**Foldable camera quadcopter for beginners**

**Who and why**
- First-time pilots, teenagers upward, who want aerial photos on trips.
- It must pack into a day bag, hold its place by itself and survive clumsy landings.

**What it does**
- Sends live video to a phone and stores photos on a removable micro SD card.
- Holds position outdoors, and indoors where there is no satellite signal.
- Camera view can be set before take-off, from level to at least 60° down.
- The pilot can tell nose from tail in the air.

**Targets**
- Flying mass 214 g. The class limit of 250 g must never be passed.
- Packed size within 210 x 160 x 65 mm, packed and unpacked without tools and in any order.
- Flight time 15 minutes at an average of 33 W from a 7.4 V supply.
- Full thrust 1.2 N at each rotor.
- Landing on one foot: 22 N upward, without damage.
- A blade that hits something must give way, and a blocked motor must switch off.

**Use and environment**
- Dry weather and light wind, 0 to 40 °C.
- The battery is changed by hand in the field and charges from a USB lead outside the drone.
- Propellers are replaced at home with a small screwdriver.

**Business**
- 100,000 a year.
- A cheap product: cost decides between solutions that both work.
- The maker is a plastic toy moulder with its own assembly line. Motors, cells, electronic components and metal parts are bought in.
- No mould may need more than two side slides.

## Design

**What the numbers ask for**

At 214 g the drone weighs 2.1 N, so each rotor carries 0.53 N in hover. Four times 1.2 N is 4.8 N, 2.3 times the weight, or 2.1 at the 236 g estimated below; twice is usual for a beginner's machine. The hard target is endurance. Fifteen minutes at 33 W is 8.25 Wh, and every gram of cell has to be lifted, so I start with the rotors.

Hover power falls as the rotor grows. The cheapest layout is a 66 mm propeller straight on a small brushed motor. Its ideal hover power is about 4.3 W a rotor, or 17 W for four, and small motors and blades lose more than half of what they are given. That doesn't fit into 33 W. With 154 mm rotors the ideal figure is about 1.8 W each, 7 W in all. So I take the large rotors, and folding has to deal with them.

**Folding four large rotors into a bag**

The rotors sit 280 mm apart on the diagonal, with 44 mm between neighbouring discs. If the arms pivoted at the body, each would be about 80 mm long. Two on one side, laid end to end with pods 33 mm across, would need 193 mm between their pivots, more than the body's length. Stacking them at two levels fails too, since a pod with its leg is 42 mm tall.

I therefore carry each pivot outward on a fixed stub, to x ±55, y ±70. The moving arm is then only 53 mm from elbow to rotor. A pod reaches 69.4 mm from its elbow, and twice that is 138.8 mm, just under the 140 mm between the two elbows. The arms can fold in any order. Front arms turn 124° back and rear arms 136° forward, both in one plane, and the folded pods clear each other by 4 mm. They lie beside the body, which is why it narrows to about 51 mm at the waist.

**Driving a 154 mm rotor with a toy motor**

The rotor needs an estimated 7.5 mN m in hover and 15 mN m at 6,500 rpm for full thrust. Brushless motors would do this directly, but each needs its own three-phase controller. A coreless brushed motor, 8.5 x 20 mm, needs one transistor. It runs at 50,000 rpm unloaded on 7.4 V, so it gives 1.41 mN m per ampere. Direct drive would take over 5 A in hover against its 2.2 A rating, so it needs a gear.

Eleven teeth on 58 at module 0.4 give 5.27:1. At 2.2 A the rotor gets 3.1 x 5.27 = 16.4 mN m before losses, against the 15 needed. The winding's 0.7 ohm leaves about 39,600 rpm at the motor, 7,500 at the rotor. Leads and switches, some 0.15 ohm, bring that to 7,100, 9 % above the 6,500 needed. Ten teeth on 59 would leave 6,700 before leads and switches, only 3 % in hand, and twelve on 57 would need more than 2.2 A.

The motor can't lie in the arm, which is 8.8 mm deep with 1 mm walls. It stands upright in the leg, 13.8 mm inboard of the rotor, so the leg is also the motor housing, with three cooling slots. One carrier of glass-filled nylon holds the motor and both 2 x 5 mm ball bearings, so the gears' centre distance comes from a single moulding and not from the fit of two arm halves. The pinion is nylon and the wheel acetal. The tooth force is only 15 mN m / 11.6 mm = 1.3 N. The rotor shaft is steel, 3 mm, with a 2 mm journal and a hexagon that keys the hub.

The blades hang on 3 mm pins and swing 100° each way. Their own spin holds them out, they give way when they hit something, and they lie over the folded arms for packing. The controller reads each motor's current, holds it to 2.3 A and cuts the motors after 0.2 s of stall.

**Elbows that lock without a lock**

A separate catch would mean more pieces at four places. Instead, a tongue moulded in the arm's floor carries a bump that drops into notches in the lower cheek. It bends 0.7 mm over about 11 mm, a strain near 1.2 % at its thick root. ABS takes about 2 % once but only some 1.2 % often, so the tongue has to become thinner, with rounded slit ends, and pass a folding test. The notches lie slightly beyond the stops, so the bump draws the arm against its stop. I expect 2 to 3 N at the pod to release it. An O-ring under the upper cheek, squeezed from 2 to 1.8 mm, takes up the play.

A landing on one foot puts 22 N at 41 mm from the elbow, 0.9 N m. Where the arm leaves the cheeks the lever is 31 mm. Taking the arm's halves as sliding on each other, I estimate about 20 MPa, half of what ABS bears. Two spars inside each half get it there. The cheeks and the stub's root still have to be worked out.

**Battery, body and camera**

Two 1,100 mAh pouch cells in series give 7.4 V. Side by side they would be 58 mm wide, more than the waist, so they are stacked in a case 32 x 79 x 18.5 mm that slides in from the tail. A thumb latch underneath holds it by a 0.9 mm barb. The case has 1.9 mm over the cells for swelling, and its own charging board with a thermistor, so a spare pack charges by itself. Blades under the flight board enter its socket as it slides home. They are rated 10 A; four motors at their 2.3 A limit and about 0.6 A for the rest make 9.8 A, which leaves little over: their heating must be measured.

The body is two ABS shells with 1.1 mm walls, joined by eight screws from below, plus one at each elbow. The flight board sits on a tunnel over the battery. The satellite receiver lies under the roof near the nose. A downward flow sensor in the belly holds position indoors. Front pods glow blue, rear pods red.

A servo for the camera would add cost and mass for an angle that is set before take-off. The head hangs on two 4 mm trunnions, and two O-rings hold it. A head under 10 g with its centre within 10 mm of the axis needs under 1 mN m; I expect the rings to give 5 to 20.

**Making and putting together**

At 100,000 a year every plastic piece is injection moulded: ABS for shells, arms and camera, clear or tinted polycarbonate for windows, nylon for hubs and blades, a soft elastomer for the feet. The shape pays for this with draft, about 1 mm walls and few undercuts. The upper shell, battery tray and camera module need two slides each; the lower shell and arm bottoms need one.

Each arm is built complete, with its drive and lamp. Motor and lamp leads run through the arm, out of a curved slot, loosely round the elbow post and along the stub. The camera module is screwed under the lower shell; then come buttons, tunnel, flight board, receiver and arms, each set in from above. The upper shell closes everything. Propellers go on after that, one M1.6 screw each, so they can be replaced without opening the body. The battery slides in last.

**Check against the brief**

- Mass 214 g: missed. My estimate is 236 g. 14 g in hand on an estimate doesn't secure the 250 g, so it has to be weighed before release. The walls are near 1 mm already, so I ask the buyer: may it weigh 236 g?
- Packed size: met. 189 mm from nose to stowed blade tips, 141 mm over the pods, 57.4 mm high.
- Folding without tools: met. In any order: met for the arms, by 1.2 mm between pods; missed for the blades, which must be stowed before their arm folds. Would the buyer take that?
- 15 minutes at 33 W: missed. 8.14 Wh / 33 W is 14.8 minutes to empty, and about 12 with a fifth kept in reserve. At 236 g the power rises by about 16 % ((236 / 214)^1.5 = 1.16), which leaves about 10. Cells of 1,400 mAh would do at 33 W (1.4 x 7.4 x 0.8 = 8.3 Wh), but bring it to about 248 g, where they last 12 minutes, and, at some 9.2 mm each, are too thick for the case. Would the buyer take 10 minutes?
- 1.2 N a rotor: to be tested at 7.4 V, with 9 % of speed in hand. Missed near the end of the charge: on 6.8 V, 2.1 A through 0.85 ohm takes 1.8 V, which leaves 6,400 rpm and 1.2 x (6,400 / 6,500)^2 = 1.16 N. The battery's blades have no room for more current, so this needs a motor of 0.6 ohm with the same speed and rating, which has still to be found; the model has the 0.7 ohm one.
- 22 N on one foot: to be tested. At 236 g a 10 g landing is 23 N.
- Camera angle: met, level to 70° down. Fully down, the bezel is under 3 mm from the ground, and it can't be raised in flight, so it strikes grass on landing. That stays open: the legs need some of the 7.6 mm left in packed height. A hard landing may also turn it.
- Blades give way: met, by 100° on free pins. Stall cut-out and second cut-off: to be tested.
- Position hold, live video, saving photos, light wind, flight and charging from 0 to 40 °C: to be tested. Removable card: met, 11 mm wide in a 14 mm mouth.
- Nose told from tail: by blue and red lamps, still to be tried in sunlight. Battery changed by hand and charged outside the drone, propellers changed with a small screwdriver: met.
- Two slides a mould: met.
- Cost: not costed; pieces, moulds and assembly have to be priced before release.

One hazard needs a part of its own: there is no main switch, and if the electronics fail, the only hard stop is to reach between turning rotors and pull the battery. So the motors have a second cut-off, a breaker transistor on the flight board, in their common supply. It conducts only while the controller's program keeps pulsing it, and opens by itself 0.1 s after the pulses stop. The program also stops them when current flows through a motor's transistor that is switched off. If the breaker fails closed as well, pulling the battery is still the only stop. Against this the program must check at every start that the breaker opens, which isn't in the model yet.

design.py (build123d, millimetres) builds the pieces and their assembly, and ends with product, the parts list, where each made piece names the folder of its shop programs. Its other words: bodies: what moves as one, the first standing still; joins: how the copies of a body hold; joints: a tree, each at 0 in the pose drawn; stops: copies that meet at the end of a range; couples: gears, screws, belts and cables; followers: pushed along until they touch; cables: drawn only; order: each copy with the way it comes from, and how far; show: about six seconds of the product at work; limbs: a latch, tab or flap that bends as part of its piece; yearly: how many are made in a year; spec: the ratings, loads, sizes and flows of such a product; drives: what moves each axis; tools: tool points with their payload; balances: it walks, flies, swims or balances. Part 1 of 3:

FILE: design.py
import functools
import math

from build123d import *

# The nose points to -y and +x is the drone's left. Outlines are (x, y) or (x, y, corner radius), counter-clockwise.

DRAFT, PIN_DRAFT = 1.0, 0.6
WALL, THIN = 1.1, 1.0  # body shells; arms and small mouldings
PLAY = 0.15  # between mouldings that move on each other

# Skeleton
ELBOW_X, ELBOW_Y, SWEEP = 55, 70, 33
FRONT_FOLD, REAR_FOLD = 124, 136
ARM_LENGTH = 53  # elbow to rotor
CORNERS = {"front left": (1, -1), "front right": (-1, -1), "rear left": (1, 1), "rear right": (-1, 1)}
ROTOR_POSE = {"front left": (0, 90, 94), "front right": (10, 78, 97), "rear left": (-7, -88, -83), "rear right": (4, 84, 94)}  # hub, and each blade off its radial line
CAMERA_Y, CAMERA_Z, CAMERA_POSE, CAMERA_TILT = -83.5, 18.5, 35, 70

# Tapping screws, for a PH00 driver of 2.5: diameter -> head diameter, head height, pilot, clearance hole, recess, boss round the recess, boss round the pilot
SCREWS = {1.4: (2.7, 1.16, 1.1, 1.6, 2.9, 4.8, 3.1), 2: (3.8, 1.66, 1.6, 2.2, 4.2, 6.4, 4.6)}
_, _, PILOT, CLEAR, RECESS, CUP, STUD = SCREWS[1.4]
SEAT = 1.2  # plastic under a screw's head

# Body
PLAN = [(9.5, -101, 40), (18.6, -100, 1.5), (32.2, -82.5, 2), (35.7, -32, 1.5), (25.5, -18.5, 3), (24.7, 28, 30), (22, 61.5, 2), (17.5, 65, 1.5)]  # left half, at the seam
SHOULDER_ROOT, WAIST_ROOT = (18.7, -9.5, 1.5), [(29.5, -83), (29.5, -28), (25.6, -23)]  # where shoulders and waist run into each other
SEAM_Z, NOSE_SEAM = 29.5, [(-99, 35.5), (-85.5, 29.5)]
UNDER_Z, SHOULDER_Z, BELLY_Z = 20.4, 19.6, 11
ROOF = [(-104, 43, 0.8), (-82, 46.6, 1.1), (-58, 48.4, 1.2), (-30, 49, 1.2), (0, 48.6, 1.1), (32, 46.8, 0.8), (68, 43, 0.4)]  # y, height of the crease, crown above it
CREASE_X, WING_SLOPE = 18.2, 23
CHIN = [(-104, 32, 41), (-93, 28, 36.5), (-82, 22.6, 30.5), (-71, 18.4, 24), (-60, 16.3, 18.6)]  # y, height in the middle and at the sides
KEEL = [(-84, [(19, 11), (21.8, 11), (22, 15), (22, 23), (26, 28)]),  # y, and the poles of the flank from the belly up
        (-66, [(20.2, 11), (22.8, 11), (22.2, 15), (22.5, 19), (28.5, 21.2)]),
        (-33, [(20, 11), (22.8, 11), (22.4, 15), (23, 19), (28.5, 21.2)]),
        (-16, [(19.5, 11), (23, 11), (23.3, 14), (24.5, 17.5), (26.5, 21.2)]),
        (31, [(18, 11), (21.8, 11), (22.2, 14), (23.6, 17.5), (25.8, 21.2)]),
        (64, [(15.5, 11), (17.3, 11), (17.6, 14), (18, 17.5), (18.6, 21.2)])]
RAMP_Y, RAMP_ANGLE, FLOOR_END = 39, 25, 59
KEEL_FRONT = [(-81, 32), (-80, 22, 8), (-76.5, BELLY_Z, 2.5)]  # it meets the chin in a crease
BAY_X, BAY_END, BAY_Z = 17.45, -25.3, 20  # pocket for the belly module
NOTCH_END, NOTCH_Z = -71.5, 29.4  # room for the camera
STUB_R, STUB_TAPER, STUB_LENGTH, STUB_TOP = 10.3, 3, 50, 38.2
FIN, FIN_TOP = [(20, 21), (35, 37.3, 1), (35.3, 42, 2), (31, 52, 2), (18, 58)], 41.6  # ledge over each rear stub
GUSSET_AT, GUSSET_SLOPE, GUSSET_INSET, GUSSET_X = 38, 10, 0.9, 19.5  # facet under each rear stub: where it starts from the elbow, and where it is lost in the keel
FIN_ROOM = [(19, 33), (33, 43.5), (30, 51), (19, 56.3)]
BODY_SCREWS = [(15.2, -93, 35), (28.8, -42, 30), (20.4, 5.3, 30), (22.3, 55.5, 30)]  # x, y, height at which the bosses meet
SPIGOT = 0.8  # the upper posts stand this deep in the lower bosses
DRAINS, DRAIN_D = (17.5, 1.6), 2.2
CARD_Y, CARD_Z, CARD_MOUTH = -45.5, 15.3, (14, 5.6)  # the way to the micro SD card, 11 wide, in the keel's left flank
PANE_Y, PANE = -18.3, (13, 6.6, 1.4)  # belly window
DIMPLES, DIMPLE_D = (11, 16.3), 1.3
BUTTON_X, BUTTON_Y, BUTTON_D, STATUS_D = 7.4, 32, 5.8, 2.2
BUTTON_GAP, SWITCH_TRAVEL = 0.3, 0.15  # the gap takes up the mouldings' scatter
WINDOW = [(2.8, 25), (19, 25), (19, 38.8, 1.5), (2.8, 40.6, 1)]  # nose window: along the corner face, and height
LAMP_AT, LAMP_D, LAMP_DEPTH = (14.4, 35), 7, 5.5
WINDOW_POSTS = (4.5, 20)

# Battery and its tunnel
PACK_X, PACK_Y, PACK_Z, PACK_PLAY = 16, (-14, 65), (21, 39.5), 0.25
PACK_SEAM, PACK_FLOOR = 35, 1.2
CELL, CELL_Y, CELL_PAD = (29, 60, 7.2), 32.5, (23, 11, 2)  # 1.9 stays free over the cells, for them to swell
THERMISTOR, THERMISTOR_AT = (3.6, 8, 0.5), (8.5, 9)  # on the upper cell
LATCH_R, LATCH_Y, LATCH_T, LATCH_ROOT, LATCH_ROOT_X, GRIP_RIBS = 10, 61.3, 1.2, (63.2, 64.7), (11.5, 14.2), (54, 56.5, 59)
CATCH_Y, CATCH_Z, BARB, FINGER_W, PULL_RIDGE = 42.6, 18.2, 0.9, 8, 1.2
LATCH_BEND_Y, LATCH_LIFT, LATCH_STOP_Y, LATCH_STOP_GAP = 62, 3.9, 54, 0.6
LATCH_NOSE, LATCH_TAPER = 0.5, 0.35  # the barb's lead-in starts this far over the latch's underside; its back falls toward the tip
PACK_BOARD, PACK_BOARD_Y, PACK_BOARD_Z = (29.7, 14), -5.8, 32.4
CELL_TABS, THERMISTOR_PADS, USB_Y, CHARGE_LED = (3.8, 5.2), (8.5, 5.4, 2.4), -1.6, (13.2, 4.8)  # on the charging board
PACK_SOCKET, USB = (10, 4.5), (7.5, 2.8)  # blade socket and micro USB B
BLADE, BLADE_PITCH, BLADE_FLOAT, LEAD_IN = (0.6, 5, 3), 5, 0.3, 0.6
PLUG, BULKHEAD_Y, BULKHEAD_T, PACK_STOP_X, PACK_STOP_Z = (12, 4), -18.7, 1.2, 9.3, 28
TUNNEL_Y, TUNNEL_FOOT, TUNNEL_EARS = (-39, 55), 30, [(20.2, -7), (20.2, 24)]
TUNNEL_Z = PACK_Z[1] + PACK_PLAY
TUNNEL_HOLES, TUNNEL_HOLE_D = (-32, -1, 12, 25, 38, 49), 9
RAIL_X, RIB = 14.5, 1.0

# Boards
BOARD = 1.0
FLIGHT, FLIGHT_AT, FLIGHT_HOLES = (32, 60), (0, -8, 42.8), [(13, -27), (13, 17)]
FLIGHT_AERIAL, BAROMETER = (13.4, 11.6), (-11.5, 9)
VIDEO, VIDEO_AT, VIDEO_HOLES = (30, 45), (0, -49.8, 13.8), [(10.6, -20)]
CARD_TAB, VIDEO_AERIAL = 16.6, (6.6, 14.6)  # the card's holder stands on a tab that reaches through the module's wall
AERIAL_LOOP, AERIAL_BEND = (11.6, -54, 12.2), 2.8  # the Wi-Fi aerial turns back under the video board
SWITCH_BOARD, SWITCH_AT, SWITCH_HOLES = (27, 20), (0, 29.5, 17.2), [(11, -3.5), (11, 7.7)]  # it hangs face down
LED_BOARD, LED_BOARD_AT, LED_HOLE, LED_PADS = (7.6, 11), (60.9, 0, 27), (-1.3, 0), (-1.6, 3.9)  # face down, in the arm's frame
BOARD_HOLE = 1.6
CONNECTORS = {"Arm": (4, 1.5, 6.7, 2), "Signal": (4, 1, 4.3, 2.9), "Receiver": (6, 1, 4.3, 2.9)}  # Molex Pico-Lock and JST SH: ways, pitch, depth, height
SOCKET_WIDTHS = {"Arm": 10.8, "Signal": 6, "Receiver": 8}
FLIGHT_SOCKETS = {"front left": ("Arm", 16, -17.2, 90), "front right": ("Arm", -16, -17.2, -90), "rear left": ("Arm", 8, 30, 180), "rear right": ("Arm", -8, 30, 180),
                  "video": ("Signal", 5.5, -30, 0), "lamps": ("Signal", 16, -6, 90), "buttons": ("Signal", -16, -6, -90), "receiver": ("Receiver", -4.5, -30, 0)}  # mouth on the board, and its turn
VIDEO_SOCKET, SWITCH_SOCKET, RIBBON_SOCKET = ("Signal", 8, 17.6, -90), ("Signal", 0, -10, 0), (0, -17.6)
RECEIVER, RECEIVER_Y, RECEIVER_Z = 22, -62, 37
LEAD_HOLE = (2.5, -32.2, 6.4)  # a plug passes through it
SWITCH, SWITCH_HEIGHT, BAROMETER_CAN, FOAM = (4.2, 3.2, 1.8), 2.5, (2, 2.5, 1), (6, 6, 3)
BREAKER, BREAKER_AT = (5, 6, 1), (0, -14)  # on the flight board, in the motors' common supply

# Belly module and camera
MODULE_X, MODULE_Y, MODULE_Z = 16.9, (-73.9, -25.7), 10.2
EAR_X, EAR_Y, EAR_D, EAR_T = 19.2, -58, 4.8, 1.4
LUGS_Y, LUG_LENGTH, LUG_NIP = (-69, -30.5), 4, 0.04  # the ears' screws draw four lugs against the bay's roof
ROLL_X, ROLL_R, ROLL_Z, ROLL_Y, ROLL_PITCH, ROLL_LENGTH, ROLLS = 12.4, 3, 9.6, -66.3, 9.8, 5.8, 4
LAST_VENT = 2.8
GRILLE_PITCH, GRILLE_STEP, GRILLE_D, GRILLE_Y = 3, 4.4, 1.2, -66.5
FLOW_Y, FLOW_D, FLOW_Z, FLOW_LENS, FLOW_RIM = -31.5, 9.4, 8, 4, 0.4
CHEEK_R, CHEEK_X, CHEEK_BORE, TRUNNION_D, TRUNNION_END = 8.1, (11.6, 16.7), 14, 4, 9.5
HEAD = [(0, 22.4, 15.2, 0.8), (6.5, 22, 14.8, 1.6), (13.4, 18.2, 13.4, 3)]  # depth ahead of the trunnions, width, height, corner
HEAD_SCREW_X, LENS_D, BEZEL = 6.9, 6.6, (17, 12.2, 2.6)
SENSOR, SENSOR_Y, SENSOR_RIB_X, SENSOR_RIB = 8.5, (-2.5, -8), 3.3, 1.2
SENSOR_PAD, SENSOR_PAD_Z, SENSOR_PAD_ROOM = (6, 3, 2), 2.5, 1.35  # foam on the sensor's back takes up the mouldings' scatter
RIBBON_W, STOP_LUG, STOP_LUG_X = 9, 2, (8.5, 10.9)
RING_CORD, RING_ROOM = 1, 0.8  # O-rings on the trunnions hold the tilt

# Arm, in its own frame: the elbow on the z axis, x toward the rotor, y the side to which it folds
ARM_R, ARM_TAPER, ARM_Z, ARM_SEAM, HEEL = 10, 2, (25.3, 34.1), 30.5, 5.7
ARM_SCREW_X, POD_SCREW_R, POD_SCREW_ANGLE = 26, 14.1, 56
TONGUE_X, TONGUE_W, TONGUE_T, SLIT = (8.4, 20.5), 4.6, (1.1, 2.1), 0.7
DETENT_R, DETENT, DETENT_PRELOAD, BUMP_W, BUMP_FLANK = 9.5, 0.7, 0.05, 1, 35  # at each stop the bump still stands on its notch's flank
ELBOW_RING, ELBOW_RING_ROOM, ELBOW_SEAT = (5, 2), 1.8, 10.4  # an O-ring holds the arm down on its seat, and brakes it
WIRE_SLOT_R, WIRE_SLOT_W, WIRE_SLOT_ARC = 6.8, 2.4, (65, 125)  # under the upper cheek
SLEEVE, SLEEVE_AT = (1.8, 2.5, 5), (22.3, 5.55)  # it grips the leads between the arm's halves
SPAR_Y, THICK_WALL_Y, ARM_SEAT = 3.7, 6.9, 1.6
BOWL = [(1, 42.1, 5.75, 39.8, 5.75), (4, 42.4, 6.4, 39.7, 6.05), (7, 43, 7.3, 39.6, 6.3), (10, 44.1, 8.6, 39.5, 6.6), (13, 45.7, 10.2, 39.4, 6.85), (16, 47.7, 12, 39.3, 7.1),
        (19, 49.9, 13.8, 39.2, 7.4), (22, 51.7, 15.25, 39.1, 7.7), (25, 52.7, 16.05, 39, 7.9), (28, 52.95, 16.3, 39, 8.05), (31, 53, 16.4, 39, 8.15)]  # height; centre and radius of the bowl, and of the leg
SOLE_Z, FOOT_X, FOOT, FOOT_STEM = 1.5, 41, (10, 7.4), 3.2
LEG_SLOTS, LEG_SLOT_Z = (-4.7, 0, 4.7), (12, 24.2)
POD_R, TURRET_R, RIM_Z, CAP_Z, CAP_STEP = 16.4, 8.15, 40.4, 42.1, 1.9
VENT_R, VENT_W, VENT_ARC, SHAFT_HOLE, PINION_HOLE = 10.2, 2.3, 50, 8.6, 3.6
POD_LENS, POD_LENS_AT, POD_LENS_TILT, POD_LENS_CUT = (14, 9.3), (55.4, 0, 19.7), 44, 2  # half axes, centre, slope of the long axis, rim below the centre
STRIP_Z, STRIP_ARC, DISH_D, DISH = (29, 33.6), 40, 11.5, 0.2  # the strip is flush with the pod, and crosses a shallow round dish

# Rotor drive
MODULE, PINION_TEETH, WHEEL_TEETH, SHIFT = 0.4, 11, 58, 0.35
PINION_FORM, WHEEL_FORM = (0.95, 1.6, 0.03), (1, 1.4, 0.09)  # addendum and dedendum in modules, and each tooth's share of the backlash
MOTOR_X = ARM_LENGTH - MODULE * (PINION_TEETH + WHEEL_TEETH) / 2
MOTOR_D, MOTOR_L, MOTOR_Z, MOTOR_SHAFT, MOTOR_REACH = 8.5, 20, 34, 1, 5
DECK_Z, SLEEVE_Z, TUBE_Z = ARM_SEAM - SEAT, 24, (25, 35.5)
DECK = [(23.3, -3, 1), (36, -3), (50, -5), (58.5, -14.5), (63.5, -11.5), (61.5, -8.5), (61.5, 8.5), (63.5, 11.5), (58.5, 14.5), (50, 5), (36, 3), (23.3, 3, 1)]
BEARING = (2, 5, 2.5)  # MR52
PINION_Z, WHEEL_Z, WHEEL_HUB_Z, SPOKES = (35.4, 39), (36.2, 38.4), (36.2, 40), 6
SHAFT_D, SHAFT_HEX, SHAFT_Z, HEX_Z, SHAFT_TAP, CLIP = 3, 2.5, (23.2, 50.2), 41.5, 4.5, (1.5, 4, 0.4)  # DIN 6799 1.5
END_FLOAT, KNURL = 0.15, (12, 0.94, 1.08)  # of the rotor; the motor shaft's straight knurl: teeth, root, crest
PRONG, PRONG_AT = (4, 1.1), (57.7, 8.3)

# Propeller
HUB, HUB_Z, CAP_PLATE_Z, HUB_TOP, STEM_D, STEM_Z = (24, 11), (50.2, 51.3), 55.1, 57.4, 6.6, 41.7
PIVOT_X, PIVOT_D, EYE_R, BLADE_SWING, BLADE_PLAY, STOP_Y, CAP_HOLE = 7.5, 3, 3.4, 100, 0.1, 4.2, 4.2
BLADE_LENGTH, PADDLE, BLADE_EDGE, CAMBER, BLADE_STATIONS = 69.5, 13.5, 0.5, 0.05, 24
AEROFOIL = [(3, 2.4, -2.4, 53.2, 52.2, 1.3), (6.5, 4.4, -4.2, 53.7, 51.8, 1.3), (11, 7.8, -8.4, 55, 49, 1.3), (17, 9.3, -10.4, 55.4, 47.3, 1.3), (24, 9, -10, 54.6, 47.4, 1.2),
            (34, 8.3, -9, 53.6, 47.9, 1.1), (46, 7.4, -7.8, 52.7, 48.4, 1), (58, 6.5, -6.6, 52, 48.9, 0.95), (71, 5.6, -5.5, 51.3, 49.2, 0.9)]  # span; y and z of the leading and trailing edges; thickness

ADD, CUT, COMMON = Mode.ADD, Mode.SUBTRACT, Mode.INTERSECT
ON_FLOOR = (Align.CENTER, Align.CENTER, Align.MIN)


# ---------------------------------------------------------------- outlines and drafted solids

def sin(degrees):
    return math.sin(math.radians(degrees))


def cos(degrees):
    return math.cos(math.radians(degrees))


def tan(degrees):
    return math.tan(math.radians(degrees))


def polar(r, angle, x=0):
    return (x + r * cos(angle), r * sin(angle))


def pairs(points):
    """Each point, and its mirror image on the right side."""
    return [(side * p[0], *p[1:]) for p in points for side in (1, -1)]


def both(half):
    """A whole outline from its +x half."""
    return [*half, *((-p[0], *p[1:]) for p in reversed(half))]


def rect(x0, x1, y0, y1, r=0):
    return [(x0, y0, r), (x1, y0, r), (x1, y1, r), (x0, y1, r)]


def centred(width, length, r=0, x=0, y=0):
    return rect(x - width / 2, x + width / 2, y - length / 2, y + length / 2, r)


def corners(points):
    """Each corner with the directions in which the outline comes and goes."""
    for a, b, c in zip([points[-1], *points[:-1]], points, [*points[1:], points[0]]):
        yield Vector(b[:2]), (b[2] if len(b) > 2 else 0), (Vector(b[:2]) - Vector(a[:2])).normalized(), (Vector(c[:2]) - Vector(b[:2])).normalized()


def shifted(points, inset):
    """The outline moved inward."""
    moved = []
    for p, r, u, v in corners(points):
        p += Vector(-u.Y - v.Y, u.X + v.X) * (inset / (1 + u.dot(v)))
        moved.append((p.X, p.Y, r and max(r - math.copysign(1, u.cross(v).Z) * inset, 0.3)))
    return moved


def outline(points, inset=0):
    """A closed wire through the corners, rounded where they have a radius."""
    turns = []
    for p, r, u, v in corners(shifted(points, inset)):
        half = u.get_angle(v) / 2
        turns.append((p - u * (r * tan(half)), p + (v - u).normalized() * (r / cos(half) - r) if r else None, p + v * (r * tan(half))))
    edges = []
    for (start, crown, end), following in zip(turns, [*turns[1:], turns[0]]):
        edges += [Edge.make_three_point_arc(start, crown, end)] if crown is not None else []
        edges.append(Edge.make_line(end, following[0]))
    return Wire(edges)


def drafted(shape, z0, z1, inset=0, draft=DRAFT, widest=None):
    """A solid from z0 to z1 that narrows toward z1. shape: corners, or a function of the inset; it has its size at "widest" (z0 if left out)."""
    wire = shape if callable(shape) else functools.partial(outline, shape)
    slope, base = math.copysign(1, z1 - z0) * tan(draft), z0 if widest is None else widest
    if not draft:
        return Solid.extrude(Face(Pos(0, 0, z0) * wire(inset)), (0, 0, z1 - z0))
    return Solid.make_loft([Pos(0, 0, z) * wire(inset + slope * (z - base)) for z in sorted((z0, z1))], ruled=True)


def prism(points, z0, z1, inset=0):
    return drafted(points, z0, z1, inset, 0)


def across(profile, x0, x1, inset=0):
    """A (y, z) outline drawn out along x."""
    return Plane.YZ * prism(profile, x0, x1, inset)


def post(x, y, d, root, tip, draft=PIN_DRAFT):
    """A round boss or core pin, d across at its tip."""
    plane, length = Plane((x, y, root), x_dir=(0.6, 0.8, 0), z_dir=(0, 0, tip - root)), abs(tip - root)
    return Solid.make_cone(d / 2 + length * tan(draft), d / 2, length, plane) if draft else Solid.make_cylinder(d / 2, length, plane)


def rod(x, y, d, z0, z1):
    return post(x, y, d, z0, z1, 0)


def rib(points, root, tip):
    """A rib that has this outline at its tip."""
    return drafted(points, root, tip, draft=PIN_DRAFT, widest=tip)


def pilot(x, y, mouth, floor, d=PILOT):
    """The cored hole for a tapping screw, with its lead-in."""
    way = math.copysign(1, floor - mouth)
    return post(x, y, d, mouth - way * 0.1, floor, 0.3) + post(x, y, d - 0.2, mouth - way * 0.1, mouth + way * 0.3, 40)


def counterbore(x, y, mouth, seat, size=1.4, through=SEAT):
    """The recess for a screw's head, and the hole through its seat."""
    _, _, _, clear, recess, _, _ = SCREWS[size]
    way = math.copysign(1, seat - mouth)
    return post(x, y, recess, mouth, seat) + rod(x, y, clear, seat - way, seat + way * (through + 0.1))


def turned(profile, x=0):
    """A solid of revolution about z from an (r, z) outline."""
    return Pos(x, 0, 0) * Rot(0, 0, 180) * Solid.revolve(Face(Plane.XZ * outline(profile)), 360, Axis.Z)


def sector(r0, r1, a0, a1, z0, z1, x=0):
    return Pos(x, 0, 0) * Rot(0, 0, a0) * Solid.revolve(Face(Plane.XZ * outline(rect(r0, r1, z0, z1))), a1 - a0, Axis.Z)


def oval(size, x=0):
    return lambda inset: Pos(x, 0, 0) * Wire([Edge.make_ellipse(size[0] / 2 - inset, size[1] / 2 - inset)])


def rim_eased(solid, radius, way):
    """The solid with the edge round its top (way 1) or its underside (-1) rounded."""
    edges = [e for f in solid.faces() if f.normal_at().Z * way > 0.5 for e in f.edges()]
    return solid.fillet(radius, [e for e in edges if sum(e.is_same(other) for other in edges) == 1])


def even(rows, count):
    """Rows at even steps of their first column, on curves that pass through the given ones and never overshoot."""
    rates = [[(v - u) / (b[0] - a[0]) for u, v in zip(a, b)] for a, b in zip(rows, rows[1:])]
    slopes = [rates[0], *([2 * p * q / (p + q) if p * q > 0 else 0 for p, q in zip(a, b)] for a, b in zip(rates, rates[1:])), rates[-1]]
    steps = []
    for i in range(count):
        x = rows[0][0] + (rows[-1][0] - rows[0][0]) * i / (count - 1)
        k = max(k for k in range(len(rates)) if rows[k][0] <= x)
        t = (x - rows[k][0]) / (h := rows[k + 1][0] - rows[k][0])
        steps.append([(1 + 2 * t) * (1 - t) ** 2 * a + t * (1 - t) ** 2 * h * p + t * t * (3 - 2 * t) * b + t * t * (t - 1) * h * q for a, b, p, q in zip(rows[k], rows[k + 1], slopes[k], slopes[k + 1])])
    return steps


def edges_at(solid, z):
    return [e for e in solid.edges() if abs((e @ 0.2).Z - z) + abs((e @ 0.7).Z - z) < 1e-4]


def eased(solid, radius, z):
    """The solid with its edges at that height rounded."""
    return solid.fillet(radius, edges_at(solid, z))


def led_in(solid, size, z):
    """The solid with its edges at that height chamfered."""
    return solid.chamfer(size, None, edges_at(solid, z))


# ---------------------------------------------------------------- places

def hand(corner):
    """1 where the arm folds counter-clockwise and its rotor turns clockwise, seen from above; else -1."""
    return -CORNERS[corner][0] * CORNERS[corner][1]


def fold(corner):
    return FRONT_FOLD if CORNERS[corner][1] < 0 else REAR_FOLD


def elbow(corner):
    side, end = CORNERS[corner]
    return Location((side * ELBOW_X, end * ELBOW_Y, 0), math.degrees(math.atan2(end * sin(SWEEP), side * cos(SWEEP))))


def at_stubs(feature):
    """feature(fold angle), drawn in the arm's frame, at all four stubs."""
    return [elbow(c) * (feature(fold(c)) if hand(c) > 0 else feature(fold(c)).mirror(Plane.XZ)) for c in CORNERS]


def rotor(corner):
    return Location((elbow(corner) * Pos(ARM_LENGTH, 0, 0)).position, ROTOR_POSE[corner][0])


def blade_place(corner, k):
    return rotor(corner) * Rot(0, 0, 180 * k) * Pos(PIVOT_X, 0, 0) * Rot(0, 0, ROTOR_POSE[corner][1 + k])


def socket_place(board, socket):
    _, x, y, turn = socket
    return board * Location((x, y, BOARD), turn)


CAMERA = Location((0, CAMERA_Y, CAMERA_Z), (CAMERA_POSE, 0, 0))
FLIGHT_PLACE, VIDEO_PLACE = Location(FLIGHT_AT), Location(VIDEO_AT)
SWITCH_PLACE, LED_PLACE = Location(SWITCH_AT, (0, 180, 0)), Location(LED_BOARD_AT, (180, 0, 0))
POD_LENS_PLACE = Location(POD_LENS_AT, (0, -POD_LENS_TILT, 0))
POD_SCREWS = [polar(POD_SCREW_R, a, ARM_LENGTH) for a in (POD_SCREW_ANGLE, -POD_SCREW_ANGLE)]
ARM_SCREWS = [*POD_SCREWS, (ARM_SCREW_X, 0)]
LED_SCREW = (LED_BOARD_AT[0] + LED_HOLE[0], 0)
FLIGHT_SCREWS = [(x, y + FLIGHT_AT[1]) for x, y in pairs(FLIGHT_HOLES)]
VIDEO_SCREWS = [(x, y + VIDEO_AT[1]) for x, y in pairs(VIDEO_HOLES)]
SWITCH_SCREWS = [(x, y + SWITCH_AT[1]) for x, y in pairs(SWITCH_HOLES)]
PACK_BOARD_TOP, CELL_Z = PACK_BOARD_Z + BOARD, PACK_Z[0] + PACK_FLOOR
CELL_TOP, LATCH_Z = CELL_Z + 2 * CELL[2], CATCH_Z + 0.1
COLLAR_Z, CLIP_Z = STUB_TOP - WALL - ELBOW_RING_ROOM, TUBE_Z[0] - END_FLOAT - CLIP[2]
PLUG_Y, PLUG_Z = PACK_Y[0] - PLUG[1] / 2, PACK_BOARD_TOP + PACK_SOCKET[1] / 2
EAR_Z, BUMP_Z = BELLY_Z - EAR_T, ARM_Z[0] - PLAY - DETENT


def window_place(side):
    """A nose corner's face: x along it, y up and z outward on the left; the right one is its mirror image."""
    a, b = Vector(side * PLAN[1][0], PLAN[1][1], SEAM_Z), Vector(side * PLAN[2][0], PLAN[2][1], SEAM_Z)
    along = (b - a).normalized() * side
    return Location(Plane(a, x_dir=along, z_dir=along.cross(Vector(0, 0, 1)))) * Rot(-DRAFT, 0, 0) * Pos(0, -SEAM_Z, 0)


def lamp_place(side):
    return window_place(side) * Pos(side * LAMP_AT[0], LAMP_AT[1], -2 * WALL - 0.1)


def ramp(y):
    """Height of the belly where it rises to the tail."""
    return BELLY_Z + (y - RAMP_Y) * tan(RAMP_ANGLE)


# ---------------------------------------------------------------- the body's form; inset 0 is its skin, WALL its room

@functools.cache
def above_seam():
    return across([(-150, NOSE_SEAM[0][1]), *NOSE_SEAM, (150, SEAM_Z), (150, 90), (-150, 90)], -120, 120)


def stub_outline(inset):
    r = STUB_R - inset
    tip, root = (r * sin(STUB_TAPER), r * cos(STUB_TAPER)), (inset - STUB_LENGTH, r / cos(STUB_TAPER) + (STUB_LENGTH - inset) * tan(STUB_TAPER))
    flipped = lambda p: (p[0], -p[1])
    return Wire([Edge.make_three_point_arc(flipped(tip), (r, 0), tip), Edge.make_line(tip, root), Edge.make_line(root, flipped(root)), Edge.make_line(flipped(root), flipped(tip))])


def stubs(inset, end, edge):
    """The four stubs from just past the seam to their flat face at "end"."""
    way = math.copysign(1, end - SEAM_Z)
    stub = drafted(stub_outline, SEAM_Z - way * 1.5, end - way * inset, inset, widest=SEAM_Z)
    stub = eased(stub, edge - inset, end - way * inset) if edge - inset > 0.2 else stub
    return [elbow(c) * stub for c in CORNERS]


def fork(end):
    """The gap between the cheeks: one wall's end is the open stop, the other's the folded stop."""
    def gap(angle):
        flank = [Vector(x, ARM_R / cos(ARM_TAPER) - x * tan(ARM_TAPER)).rotate(Axis.Z, angle) for x in (34, 0)]
        return drafted([(-HEEL, -14), (14, -14), (14, 24), *((p.X, p.Y) for p in flank), (-HEEL, -6)], SEAM_Z - math.copysign(0.5, end - SEAM_Z), end, widest=ARM_SEAM if end > SEAM_Z else SEAM_Z)
    return at_stubs(gap)


def chin(inset):
    """All that lies above the underside of nose and shoulders."""
    sections = []
    for y, middle, side in CHIN:
        poles = [(x, y, z + 1.2 * inset) for x, z in ((-42, side), (-29, middle), (-21, middle), (21, middle), (29, middle), (42, side))]
        sections.append(Wire([Edge.make_bezier(*poles), *Wire.make_polygon([poles[-1], (42, y, 5), (-42, y, 5), poles[0]], close=False).edges()]))
    return prism(rect(-40, 40, -103, 0), SHOULDER_Z + inset, 50) - Solid.make_loft(sections)


def keel(inset):
    sections = []
    for y, flank in KEEL:
        left = [(x, y, z) for x, z, _ in shifted(both([*flank, (flank[-1][0] + 0.5, 34)]), inset)[:len(flank) + 1]]
        right = [(-x, y, z) for x, y, z in reversed(left)]
        sections.append(Wire([Edge.make_bezier(*left[:-1]), *Wire.make_polygon([*left[-2:], *right[:2]], close=False).edges(), Edge.make_bezier(*right[1:]), Edge.make_line(right[-1], left[0])]))
    ends = [*KEEL_FRONT, (RAMP_Y, BELLY_Z, 6), (62, ramp(62)), (62, KEEL_FRONT[0][1])]
    return Solid.make_loft(sections, ruled=True) & across(ends, -40, 40, inset)


def gussets(inset):
    """The shallow facets by which the rear stubs' undersides run into the keel."""
    over_slope = Pos(-GUSSET_AT, 0, UNDER_Z) * Rot(0, -GUSSET_SLOPE, 0) * prism(centred(40, 40), inset, 20)
    web = drafted(stub_outline, UNDER_Z + inset + 0.5, BELLY_Z, inset + GUSSET_INSET, widest=UNDER_Z) & over_slope
    left = elbow("rear left") * web & drafted(rect(GUSSET_X - 2 * inset, 60, 0, 80), 30, BELLY_Z, widest=UNDER_Z)
    return [left, left.mirror(Plane.YZ)]


@functools.cache
def lower_form(inset):
    bay = [drafted(rect(-BAY_X, BAY_X, -110, end, 2), 5, top + inset, -inset, widest=BELLY_Z) for end, top in ((BAY_END, BAY_Z), (NOTCH_END, NOTCH_Z))]
    shoulders = (drafted(both([*PLAN[:4], SHOULDER_ROOT]), 44, 8, inset, widest=SEAM_Z) & chin(inset)).solid()
    waist = drafted(both([*WAIST_ROOT, *PLAN[5:]]), 33, 8, inset, widest=SEAM_Z) & (keel(inset) + prism(rect(-40, 40, 0, 80), UNDER_Z + inset, 35))
    return ((shoulders if inset else rim_eased(shoulders, 1.3, -1)) + waist + stubs(inset, UNDER_Z, 0.6) + gussets(inset) - bay).solid()


def roof(inset):
    """All that lies under the crowned top and its two sloping wings."""
    sections = []
    for y, crease, crown in ROOF:
        half = [(42, 20), (42, crease - (42 - CREASE_X) * tan(WING_SLOPE)), (CREASE_X, crease, 5)]
        sections.append(Plane.XZ.offset(-y) * outline([*half, (0, crease + 1.6 * crown, 9 / crown * 15), *both(half)[len(half):]], 1.03 * inset))
    return Solid.make_loft(sections)


def fins(inset):
    if inset:
        fin = drafted(FIN_ROOM, STUB_TOP - 3, FIN_TOP - inset, inset - WALL)
    else:  # its underside rises outward for the slide
        fin = eased(drafted(FIN, STUB_TOP - 2, FIN_TOP, draft=3, widest=STUB_TOP), 0.6, FIN_TOP) & Pos(FIN[1][0], 40, STUB_TOP - 0.3) * Rot(0, -2, 0) * prism(centred(80, 80), 0, 20)
    return [fin, fin.mirror(Plane.YZ)]


@functools.cache
def upper_form(inset):
    hull = (drafted(both(PLAN), SEAM_Z - 2, 55, inset, widest=SEAM_Z) & roof(inset)).solid()
    return ((hull if inset else rim_eased(hull, 1.1, 1)) + stubs(inset, STUB_TOP, 1.6) + fins(inset)).solid()


def tail_opening(lower):
    """The mouth of the battery bay, in either shell."""
    half = PACK_X + PACK_PLAY
    if lower:
        return drafted(rect(-half, half, FLOOR_END, 75), SEAM_Z + 1, 15, widest=PACK_Z[0]) + across(rect(50, 75, PACK_Z[0] - PACK_PLAY, 25), -half + 0.1, half - 0.1)
    return drafted(rect(-half, half, FLOOR_END, 75), SEAM_Z - 1, TUNNEL_Z, widest=TUNNEL_Z)


def window_openings(inset=0):
    left = window_place(1) * prism(WINDOW, -WALL - 0.3, 0.3, inset)
    return [left, left.mirror(Plane.YZ)]


def card_mouth():
    """The funnel from the keel's flank to the memory card, with room for a fingernail."""
    return Plane.YZ * drafted(centred(*CARD_MOUTH, 1.5, CARD_Y, CARD_Z), BAY_X + 9, BAY_X - 0.5, draft=3, widest=BAY_X)


def detent_wedge(z0, z1):
    """The section of the bump, and of its notches, between two heights."""
    half = lambda z: BUMP_W / 2 + (z - BUMP_Z) / tan(BUMP_FLANK)
    return both([(half(z0), z0, 0.3), (half(z1), z1)])


def detent_notches(angle):
    """Each lies a little beyond its stop, so that the bump draws the arm against the stop."""
    notch, beyond = across(detent_wedge(BUMP_Z - 0.2, ARM_Z[0]), DETENT_R - 2, DETENT_R + 2), DETENT_PRELOAD / tan(BUMP_FLANK)
    return Pos(0, -beyond, 0) * notch + Rot(0, 0, angle) * Pos(0, beyond, 0) * notch


# ---------------------------------------------------------------- body pieces

def make_lower_shell():
    _, _, _, _, _, elbow_post, _ = SCREWS[2]
    cheek_top, pack_floor, switch_seat = ARM_Z[0] - PLAY, PACK_Z[0] - PACK_PLAY, SWITCH_AT[2] - BOARD
    elbows = pairs([(ELBOW_X, -ELBOW_Y), (ELBOW_X, ELBOW_Y)])
    track = turned([(DETENT_R - 0.8, UNDER_Z), (DETENT_R + 0.45, UNDER_Z), (DETENT_R + 0.35, cheek_top), (DETENT_R - 0.7, cheek_top)])
    edge = RECEIVER / 2
    with BuildPart() as inside:
        add([post(x, y, CUP, 8, z + SPIGOT) for x, y, z in pairs(BODY_SCREWS)])
        add([eased(post(x, y, elbow_post, UNDER_Z, SEAM_Z), 0.4, SEAM_Z) for x, y in elbows] + [Pos(x, y, 0) * track for x, y in elbows])
        add([elbow(c) * Rot(0, 0, turn) * rib(centred(ELBOW_SEAT, RIB), UNDER_Z, ARM_Z[0]) for c in CORNERS for turn in (0, 90)])  # the arms turn on these
        add([post(x, y, STUD, 8, TUNNEL_FOOT) for x, y in pairs(TUNNEL_EARS)] + [post(x, y, STUD, 8, switch_seat) for x, y in SWITCH_SCREWS])
        add([rib(centred(RIB, 64, x=x, y=21), 8, pack_floor) for x in (RAIL_X, -RAIL_X)])  # the battery's rails
        add([rib(centred(10, RIB, x=x, y=y), 8, pack_floor) for x, y in pairs([(RAIL_X + 5, y) for _, y in TUNNEL_EARS])])
        add([rib(centred(4, RIB, x=x, y=y), 8, SEAM_Z - 0.5) for x, y in pairs([(BODY_SCREWS[2][0] + 3.7, BODY_SCREWS[2][1])])])  # webs from the waist's bosses to the wall
        add([rib(rect(x - RIB / 2, x + RIB / 2, BAY_END + 0.3, PACK_Y[0]), 8, PACK_STOP_Z) for x in (PACK_STOP_X, -PACK_STOP_X)])  # they stop the battery in a crash
        add(rib(centred(12, CARD_MOUTH[0] + 2 * WALL + 0.3, x=BAY_X + 6.3, y=CARD_Y), 8, CARD_Z + CARD_MOUTH[1] / 2 + WALL + 0.2))  # the walls round the card's funnel
        add([rib(centred(FINGER_W + 2, 1.2, y=CATCH_Y + 0.6), 8, CATCH_Z), rib(centred(RIB, 9, y=CATCH_Y + 4.8), 8, CATCH_Z)])  # the latch rides this rail and catches behind its end
        add([post(x, y, 3.6, 8, BELLY_Z + 6.2) for x, y in pairs([(EAR_X + 0.2, EAR_Y)])])
        add([rib(centred(RIB, RECEIVER + 3, x=x, y=RECEIVER_Y), BAY_Z, RECEIVER_Z + 1) for x in (edge - 1, 1 - edge)])
        add(lower_form(WALL / 2) + [post(x, y, 8, SEAM_Z, 40) for x, y, _ in pairs(BODY_SCREWS[1:])], mode=COMMON)
        add(prism(centred(RECEIVER + 2, RECEIVER + 0.2, y=RECEIVER_Y), RECEIVER_Z, 45), mode=CUT)
    with BuildPart() as shell:
        add(lower_form(0))
        add([above_seam() - prism(rect(-BAY_X - 3, BAY_X + 3, NOSE_SEAM[1][0] - 5, NOTCH_END + 3), NOTCH_Z, NOTCH_Z + 2), lower_form(WALL)], mode=CUT)  # the roof over the camera stays
        add([*fork(cheek_top), tail_opening(True)], mode=CUT)
        add(inside.part)
        add([*at_stubs(detent_notches), card_mouth()], mode=CUT)
        add(rod(0, LATCH_Y, 2 * (LATCH_R + 0.3), 10, 25), mode=CUT)  # the latch lies in this notch
        add([counterbore(x, y, 8, z - SEAT) for x, y, z in pairs(BODY_SCREWS)] + [counterbore(x, y, UNDER_Z - 1, SEAM_Z - SEAT, 2) for x, y in elbows], mode=CUT)
        add([post(x, y, STUD + 0.1, z + SPIGOT + 0.1, z, 8) for x, y, z in pairs(BODY_SCREWS)], mode=CUT)
        add([pilot(x, y, TUNNEL_FOOT, TUNNEL_FOOT - 5) for x, y in pairs(TUNNEL_EARS)] + [pilot(x, y, switch_seat, switch_seat - 3.5) for x, y in SWITCH_SCREWS], mode=CUT)
        add([pilot(x, y, BELLY_Z, BELLY_Z + 5.2) for x, y in pairs([(EAR_X, EAR_Y)])], mode=CUT)
        with BuildSketch(Plane.XY.offset(BELLY_Z - 1)):
            with Locations(*pairs([(BUTTON_X, BUTTON_Y)])):
                Circle(BUTTON_D / 2 + PLAY)
            with Locations((0, BUTTON_Y)):
                Circle(STATUS_D / 2)
            with Locations(*pairs([DRAINS])):
                Circle(DRAIN_D / 2)
            with Locations((0, PANE_Y)):
                RectangleRounded(PANE[0] + 0.1, PANE[1] + 0.1, PANE[2])
        extrude(amount=WALL + 1.6, mode=CUT)
        add([rod(x, y, DIMPLE_D, BELLY_Z - 1, BELLY_Z + 0.2) for x, y in pairs([(x, PANE_Y) for x in DIMPLES])], mode=CUT)
        add(rod(*LEAD_HOLE[:2], LEAD_HOLE[2], BAY_Z - 1, BAY_Z + 2), mode=CUT)  # the video lead's way
    return shell.part


def make_upper_shell():
    _, _, elbow_pilot, _, _, _, elbow_stud = SCREWS[2]
    elbows = pairs([(ELBOW_X, -ELBOW_Y), (ELBOW_X, ELBOW_Y)])
    keepers = [(window_place(1) * Pos(s, LAMP_AT[1], -2 * WALL - 1.1)).position for s in WINDOW_POSTS]
    with BuildPart() as inside:
        add([post(x, y, STUD, 52, z) for x, y, z in pairs(BODY_SCREWS)] + [led_in(post(x, y, elbow_stud, STUB_TOP, SEAM_Z), 0.5, SEAM_Z) for x, y in elbows])
        add([post(x, y, 1.6, 52, LAMP_AT[1]) for x, y in pairs([(p.X, p.Y) for p in keepers])])  # they back the nose windows
        add(upper_form(WALL / 2), mode=COMMON)
    with BuildPart() as shell:
        add(upper_form(0))
        add(above_seam(), mode=COMMON)
        add([upper_form(WALL), *fork(ARM_Z[1] + PLAY), tail_opening(False), *window_openings()], mode=CUT)
        add(inside.part)
        add([pilot(x, y, z, z + 5.5) for x, y, z in pairs(BODY_SCREWS)] + [pilot(x, y, SEAM_Z, SEAM_Z + 7, elbow_pilot) for x, y in elbows], mode=CUT)
    return shell.part


@functools.cache
def make_left_window():
    back = -2 * WALL - 0.1
    with BuildPart() as window:
        add(prism(WINDOW, -WALL - 0.1, 0, 0.05))
        add(prism([(x + dx, y + 0.4) for (x, y, *_), dx in zip(WINDOW, (-1, 1.3, 1.3, -1))], back, -WALL - 0.05))  # flange behind the wall
        add(window_place(1).inverse() * above_seam(), mode=COMMON)
        add(rod(*LAMP_AT, LAMP_D + 2, back - 2.5, back + 0.1) & window_place(1).inverse() * above_seam())  # holds the diffuser
        add(rod(*LAMP_AT, LAMP_D, back - 3, back), mode=CUT)
    return window.part


def make_right_window():
    with BuildPart() as window:
        add(make_left_window().mirror(Plane.YZ))
    return window.part


def make_diffuser():
    r = LAMP_D / 2 - 0.05
    with BuildPart() as diffuser:
        add(turned([(0, -LAMP_DEPTH), (r, -LAMP_DEPTH), (r, 0, 1), (0, 0)]))
        add(post(0, 0, 3.05, -LAMP_DEPTH - 0.1, -1.25, 0.3), mode=CUT)  # takes a 3 mm LED
        with Locations((0, 0, 0.45)), PolarLocations(1.8, 6):
            Sphere(0.7, mode=CUT, rotation=(90, 0, 0))
    return diffuser.part


def make_belly_window():
    with BuildPart() as pane:
        with BuildSketch():
            RectangleRounded(*PANE)
        extrude(amount=WALL)
        with BuildSketch(Plane.XY.offset(WALL)):  # flange
            RectangleRounded(PANE[0] + 2, PANE[1] + 2, PANE[2])
        extrude(amount=THIN)
    return pane.part


def make_button():
    r, proud, stem = BUTTON_D / 2, 0.5, SWITCH_AT[2] - BOARD - SWITCH_HEIGHT - BUTTON_GAP - BELLY_Z
    with BuildPart() as button:
        add(turned([(0, -proud), (r, -proud, 0.6), (r, WALL), (r + 0.8, WALL), (r + 0.8, WALL + RIB), (r - 1, WALL + RIB), (r - 1.1, THIN, 0.3), (0.8, THIN, 0.3), (0.75, stem), (0, stem)]))
    return button.part


def tunnel_room():
    """The battery's way under the tunnel, whose walls taper off ahead of the bulkhead."""
    half, (front, back) = PACK_X + PACK_PLAY, TUNNEL_Y
    return (drafted(rect(-half, half, front - 20, back + 20), TUNNEL_FOOT - 1, TUNNEL_Z, widest=TUNNEL_Z)
            + across([(front - 3, TUNNEL_FOOT - 1), (BULKHEAD_Y - 2.5, TUNNEL_FOOT - 1), (front - 3, TUNNEL_Z - 1)], -40, 40))


def plug_well():
    """The battery plug drops through the roof here: its body, and between two shoulders its blades."""
    body, blade_way = centred(PLUG[0] + 0.2, PLUG[1] + 0.15, y=PLUG_Y), rect(-BLADE_PITCH / 2 - 1, BLADE_PITCH / 2 + 1, PLUG_Y, PACK_Y[0] + BLADE[1] + 0.5, 0.5)
    return [prism(way, TUNNEL_Z, FLIGHT_AT[2]) for way in (body, blade_way)]


def make_tunnel():
    half, top = PACK_X + PACK_PLAY, TUNNEL_Z + WALL
    with BuildPart() as tunnel:
        add(drafted(rect(-half - WALL, half + WALL, *TUNNEL_Y), TUNNEL_FOOT, top, widest=top))
        add(tunnel_room(), mode=CUT)
        add(rib(centred(2 * half + THIN, BULKHEAD_T, y=BULKHEAD_Y), TUNNEL_Z + 0.5, TUNNEL_FOOT))
        brace = across([(BULKHEAD_Y - 9, top - 0.5), (BULKHEAD_Y, TUNNEL_FOOT + 0.5), (BULKHEAD_Y, top - 0.5)], -half, half)
        add([rib(centred(RIB, 20, x=x, y=BULKHEAD_Y), top, TUNNEL_FOOT) & brace for x in (PLUG[0] / 2 - 1.5, 1.5 - PLUG[0] / 2)])  # bulkhead and braces back the plug
        add(plug_well(), mode=CUT)
        add([prism(rect(min(side * (half + 0.5), x + side * 2), max(side * (half + 0.5), x + side * 2), y - 2.2, y + 2.2), TUNNEL_FOOT, TUNNEL_FOOT + SEAT)
             for x, y in pairs(TUNNEL_EARS) for side in [math.copysign(1, x)]])
        add([post(x, y, STUD + 0.1, top - 0.5, FLIGHT_AT[2]) for x, y in FLIGHT_SCREWS])
        add([pilot(x, y, FLIGHT_AT[2], TUNNEL_Z - 0.5) for x, y in FLIGHT_SCREWS], mode=CUT)
        with BuildSketch(Plane.XY.offset(TUNNEL_FOOT - 1)):
            with Locations(*pairs(TUNNEL_EARS)):
                Circle(CLEAR / 2)
            with Locations((0, TUNNEL_HOLES[0]), *pairs([(6, y) for y in TUNNEL_HOLES[1:]])):
                Circle(TUNNEL_HOLE_D / 2)
        extrude(amount=12, mode=CUT)
    return tunnel.part


# ---------------------------------------------------------------- battery

def pack_form(end, inset):
    """Half of the case, from just past its seam to its face at "end"."""
    way = math.copysign(1, end - PACK_SEAM)
    half = drafted(rect(-PACK_X, PACK_X, *PACK_Y, 1.6), PACK_SEAM - way * (inset > 0), end - way * inset, inset, widest=PACK_SEAM)
    return eased(half, 0.4 if inset else 0.8, end - way * inset)


def pack_tongue(play=0):
    """The step on the tray's rim that locates the lid and melts in the weld"""
    plan = rect(-PACK_X, PACK_X, *PACK_Y, 1.6)
    return prism(plan, PACK_SEAM - 0.1 * (not play), PACK_SEAM + 0.5, THIN / 2 - play) - prism(plan, PACK_SEAM - 1, PACK_SEAM + 1, THIN + play)


def pack_ports():
    """Openings for the blade socket, the USB socket and the charging light."""
    top = PACK_BOARD_TOP
    return [prism(centred(PACK_SOCKET[0] + 0.4, 2, y=PACK_Y[0] + 0.5), top, top + PACK_SOCKET[1] + 0.05),
            prism(centred(2, USB[0] + 0.5, x=PACK_X - 0.5, y=PACK_BOARD_Y + USB_Y), top, top + USB[1] + 0.05),
            prism(centred(2, 1.4, x=PACK_X - 0.5, y=PACK_BOARD_Y + CHARGE_LED[1]), top, PACK_SEAM + 0.6)]


def latch_gap():
    """The room between latch and floor, a half to each side. It leaves a rib on the latch, which stops on the floor before a thumb can overstrain it."""
    back, floor, stop, front = LATCH_Z + LATCH_T, PACK_Z[0], LATCH_STOP_Y, CATCH_Y - 5
    section = [(front, back - LATCH_TAPER), (CATCH_Y, back), (stop - 0.9, back), (stop - 0.5, floor - LATCH_STOP_GAP), (stop + 0.5, floor - LATCH_STOP_GAP), (stop + 0.9, back),
               (LATCH_ROOT[0], back, 0.5), (LATCH_ROOT[0], floor, 0.5), (front, floor)]
    left = Plane.YZ * drafted(section, 2 * PACK_X, 0, draft=PIN_DRAFT, widest=0)
    return [left, left.mirror(Plane.YZ)]


def make_battery_tray():
    hook, floor, board_end = CATCH_Y - PLAY, PACK_Z[0] + 0.8, PACK_BOARD_Y + PACK_BOARD[1] / 2 + 0.05
    with BuildPart() as latch:
        add(drafted(both([(LATCH_R, LATCH_Y - LATCH_R, LATCH_R - 0.1), (LATCH_R, LATCH_ROOT[1])]), floor, LATCH_Z))  # the thumb's pad
        add(drafted(rect(-PACK_X, PACK_X, LATCH_ROOT[0] - 0.05, LATCH_ROOT[1]), floor, LATCH_Z) & Plane.XZ * prism(both(list(zip(LATCH_ROOT_X, (LATCH_Z, floor)))), -80, 0))  # its root flares into the case
        add([Plane.YZ * rod(y, LATCH_Z + 0.15, 0.9, -3.5, 3.5) for y in GRIP_RIBS])
        add(eased(drafted(rect(2 - LATCH_R, LATCH_R - 2, LATCH_ROOT[0], LATCH_ROOT[1] - 0.1, 0.5), LATCH_Z, LATCH_Z - PULL_RIDGE), 0.3, LATCH_Z - PULL_RIDGE))  # the thumb draws the pack by it
        add(across([(hook - 2.8, floor), (hook - 2.8, LATCH_Z + LATCH_NOSE), (hook - 0.8, CATCH_Z - BARB), (hook, CATCH_Z - BARB), (hook, LATCH_Z), (LATCH_STOP_Y - 1.2, LATCH_Z), (LATCH_STOP_Y - 1.2, floor)],
                   -FINGER_W / 2, FINGER_W / 2))  # finger and barb
    with BuildPart() as inside:
        add([rib(centred(2 * RIB, RIB, x=x, y=y), floor, PACK_BOARD_Z) for x, y in pairs([(PACK_X - 1.7, PACK_BOARD_Y + dy) for dy in (4.5, -4.5)])])  # under the charging board
        add([rib(rect(*sorted((side * 6, side * (PACK_X - 0.7))), board_end, board_end + RIB), floor, PACK_BOARD_TOP + 0.7) for side in (1, -1)])  # they take the blades' push, and keep the board off the cells
        add(drafted(centred(2 * PACK_X + 2, PACK_BOARD[1] + 0.1, y=PACK_BOARD_Y), PACK_SEAM, PACK_BOARD_TOP, draft=30, widest=PACK_BOARD_TOP), mode=CUT)
    with BuildPart() as tray:
        add([pack_form(PACK_Z[0], 0), pack_tongue(), latch.part])
        add([pack_form(CELL_Z - THIN, THIN), *pack_ports(), *latch_gap()], mode=CUT)
        add(inside.part)
    return tray.part

def make_battery_lid():
    with BuildPart() as lid:
        add(pack_form(PACK_Z[1], 0))
        add([pack_form(PACK_Z[1], THIN), pack_tongue(0.03), *pack_ports()], mode=CUT)
        add([post(x, PACK_BOARD_Y, 2, PACK_Z[1] - 0.5, PACK_BOARD_TOP) for x in (7.5, -7.5)])  # they hold the charging board down
    return lid.part


def make_cell():
    with BuildPart() as cell:
        Box(*CELL, align=ON_FLOOR)
        fillet(cell.edges().filter_by(Axis.Y), 2)
    return cell.part


def make_thermistor():
    with BuildPart() as thermistor:
        Box(*THERMISTOR, align=ON_FLOOR)
    return thermistor.part


def make_cell_pad():  # between the cells' ends and the case
    with BuildPart() as pad:
        with BuildSketch():
            RectangleRounded(*CELL_PAD[:2], 2)
        extrude(amount=CELL_PAD[2])
    return pad.part


def blade_pair(sections):
    """Both poles of the connector, from (y, width, height) along each."""
    return [Plane.XZ * Solid.make_loft([Pos(0, 0, -y) * outline(centred(w, h, x=x)) for y, w, h in sections], ruled=True) for x in (BLADE_PITCH / 2, -BLADE_PITCH / 2)]


def make_battery_socket():  # its mouth is on y = 0; the slots have a lead-in, and let the blades float
    w, h = BLADE[0] + 0.04, BLADE[2] + 2 * BLADE_FLOAT
    with BuildPart() as socket:
        Box(PACK_SOCKET[0], 7, PACK_SOCKET[1], align=(Align.CENTER, Align.MIN, Align.CENTER))
        add(blade_pair([(0, w + 2 * LEAD_IN, h + LEAD_IN), (LEAD_IN, w, h), (BLADE[1] + 0.5, w, h)]), mode=CUT)
    return socket.part


def make_usb_socket():  # micro USB B: its mouth is 6.9 x 1.85, on x = 0
    with BuildPart() as socket:
        Box(5.6, *USB, align=(Align.MAX, Align.CENTER, Align.MIN))
        add(prism(rect(-4.3, 1, -3.45, 3.45), 0.45, 2.3), mode=CUT)
    return socket.part


def make_battery_plug():  # it hangs under the flight board, and its face is on y = 0. Upside down, the pack's latch meets the shell before the blades touch
    w, length, h = BLADE
    with BuildPart() as plug:
        add(led_in(prism(rect(-PLUG[0] / 2, PLUG[0] / 2, -PLUG[1], 0), -h, FLIGHT_AT[2] - PLUG_Z), 0.5, -h))
        add(blade_pair([(0, w, h), (length - 2 * LEAD_IN, w, h), (length, w / 3, h - 2 * LEAD_IN)]))
    return plug.part


# ---------------------------------------------------------------- belly module and camera

def module_form(inset):
    tray = drafted(both([(MODULE_X, MODULE_Y[0]), (MODULE_X, MODULE_Y[1], 2)]), CAMERA_Z + (inset > 0), MODULE_Z + inset, inset, widest=CAMERA_Z)
    end = ROLL_Y + (ROLLS - 1) * ROLL_PITCH + ROLL_LENGTH
    section = [(-ROLL_R, ROLL_Z - ROLL_R, ROLL_R - 0.1), (ROLL_R, ROLL_Z - ROLL_R, ROLL_R - 0.1), (ROLL_R + 0.1, ROLL_Z + 3), (-ROLL_R - 0.1, ROLL_Z + 3)]
    ends = drafted(rect(-10, 10, ROLL_Y, end), ROLL_Z + 3, 5, inset, 8, widest=MODULE_Z)
    roll = Plane.XZ * prism(section, 20, 75, inset) & ends
    return (tray + [Pos(x, 0, 0) * roll for x in (ROLL_X, -ROLL_X)] + post(0, FLOW_Y, FLOW_D - 2 * inset, MODULE_Z + 2, FLOW_Z + inset, 5)).solid()


def cheek_bore(side):
    """The cheek's hollow, which its cap closes."""
    return Plane.YZ * post(CAMERA_Y, CAMERA_Z, CHEEK_BORE - 0.1, side * (MODULE_X + 1), side * (CHEEK_X[0] + THIN + 0.1))


def make_module_housing():
    inner = MODULE_Y[0] + THIN / 2
    with BuildPart() as cheek:
        with BuildSketch(Plane.YZ.offset(CHEEK_X[0])):
            with Locations((CAMERA_Y, CAMERA_Z)):
                Circle(CHEEK_R)
            Polygon((CAMERA_Y + 1, MODULE_Z + 0.4), (inner, MODULE_Z + 0.3), (inner, CAMERA_Z), (CAMERA_Y + 1, CAMERA_Z), align=None)
        extrude(amount=CHEEK_X[1] - CHEEK_X[0])
        add(drafted(rect(*CHEEK_X, -100, -60), CAMERA_Z, 30) + drafted(rect(*CHEEK_X, -100, -60), CAMERA_Z, 5), mode=COMMON)
        add(Plane.YZ * rod(CAMERA_Y, CAMERA_Z, TRUNNION_D, TRUNNION_END, CHEEK_X[0] + 0.5))
        add(cheek_bore(1), mode=CUT)
    with BuildPart() as housing:
        add(module_form(0))
        add([cheek.part, cheek.part.mirror(Plane.YZ)])
        add([prism(centred(RIB, 46, x=(k - 2.5) * GRILLE_PITCH, y=sum(MODULE_Y) / 2), MODULE_Z - 1, MODULE_Z + 0.5) for k in range(6)])
        with BuildSketch(Plane.XY.offset(EAR_Z)):
            with Locations(*pairs([(EAR_X - 0.9, EAR_Y)])):
                SlotCenterToCenter(1.8, EAR_D)
        extrude(amount=EAR_T)
        with BuildSketch(Plane.XY.offset(FLOW_Z)):
            with Locations((0, FLOW_Y)):
                Circle(FLOW_D / 2 - 0.1)
                Circle(FLOW_D / 2 - 0.1 - RIB, mode=CUT)
        extrude(amount=-FLOW_RIM)
        add(module_form(THIN), mode=CUT)
        add([prism(centred(THIN, LUG_LENGTH, x=x, y=y), CAMERA_Z, BAY_Z + LUG_NIP) for x, y in pairs([(MODULE_X - THIN / 2, y) for y in LUGS_Y])])
        add(rib(rect(0.6 - MODULE_X, -VIDEO[0] / 2 - 0.1, CARD_Y - RIB / 2, CARD_Y + RIB / 2), MODULE_Z + 0.5, VIDEO_AT[2] + BOARD))  # it takes the push on the card
        add([post(x, y, STUD, MODULE_Z + 0.5, VIDEO_AT[2]) for x, y in VIDEO_SCREWS])
        add([rib(centred(RIB, 3, x=x, y=MODULE_Y[1] - 2), MODULE_Z + 0.5, VIDEO_AT[2]) for x in (6.5, -6.5)])  # under the board's far end
        add([pilot(x, y, VIDEO_AT[2], MODULE_Z - 1) for x, y in VIDEO_SCREWS], mode=CUT)
        vents = [(ROLL_Y + k * ROLL_PITCH + ROLL_LENGTH, ROLL_PITCH - ROLL_LENGTH if k < ROLLS - 1 else LAST_VENT) for k in range(ROLLS)]  # one behind each roll
        add([drafted(centred(2 * ROLL_R + 0.5, gap, x=x, y=y + gap / 2), 5, MODULE_Z + THIN + 0.5, widest=MODULE_Z) for x, y, gap in pairs([(ROLL_X, *vent) for vent in vents])], mode=CUT)
        with BuildSketch(Plane.XY.offset(FLOW_Z - 1)):
            with Locations(*[(k * GRILLE_PITCH, GRILLE_Y + (n + k % 2 / 2) * GRILLE_STEP) for k in range(-2, 3) for n in range(7)]):
                Circle(GRILLE_D / 2)
            with Locations(*pairs([(EAR_X, EAR_Y)])):
                Circle(CLEAR / 2)
            with Locations((0, FLOW_Y)):
                Circle(FLOW_LENS / 2 + 0.1)
        extrude(amount=5, mode=CUT)
        add(module_notches(), mode=CUT)
    return housing.part


def module_notches():
    """For the camera's ribbon in the front wall, and for the board's tab and the memory card in the left one"""
    return [drafted(centred(RIBBON_W + 1, 2, y=MODULE_Y[0] + 0.5), CAMERA_Z + 1, VIDEO_AT[2] + 0.5, widest=CAMERA_Z),
            drafted(centred(2, CARD_TAB + 0.3, x=MODULE_X - 0.5, y=CARD_Y), CAMERA_Z + 1, VIDEO_AT[2], widest=VIDEO_AT[2])]


def make_cheek_cap():
    r, depth = CHEEK_BORE / 2 - 0.07, 2.5
    with BuildPart() as cap:
        add(turned([(0, -1.55), (r - 1.15, -1.4), (r - 1.1, -depth), (r, -depth), (r, 0, 0.3), (r - 1.2, 0), (r - 1.8, -0.3), (0, -0.4)]))
    return cap.part


def head_form(inset):
    """The camera's front half, along -y."""
    rows = [(HEAD[0][0] - (inset > 0), *HEAD[0][1:]), HEAD[1], (HEAD[2][0] - inset, *HEAD[2][1:])]
    return Plane.XZ * Solid.make_loft([Pos(0, 0, depth) * outline(centred(w, h, r), inset) for depth, w, h, r in rows], ruled=True)


def barrel_form(inset):
    """The camera's back half, along +y."""
    _, w, h, r = HEAD[0]
    box = Plane.XZ * drafted(centred(w, h + 0.1, r), 1 * (inset > 0), -h, inset, widest=0)
    return (box & Plane.YZ * rod(-0.3, 0, h - 2 * inset, -w, w)).solid()


def trunnion_seats():
    """The bores for the trunnions, each with the recess for its ring."""
    return [Plane.YZ * (rod(0, 0, TRUNNION_D + 0.2, side * (TRUNNION_END - 0.1), side * 13) + rod(0, 0, TRUNNION_D + 2.6 * RING_CORD, side * (CHEEK_X[0] - RING_ROOM), side * 13)) for side in (1, -1)]


def trunnion_pads(form, inner, root):
    """The wall is thicker behind the rings."""
    return [Plane.XZ * rib(rect(*sorted((side * inner, side * (HEAD[0][1] - THIN + 0.2) / 2)), -4.2, 4.2), root, 0) & form(THIN / 2) for side in (1, -1)]


def make_ring(bore, cord):
    with BuildPart() as ring:
        Torus((bore + cord) / 2, cord / 2)
    return ring.part
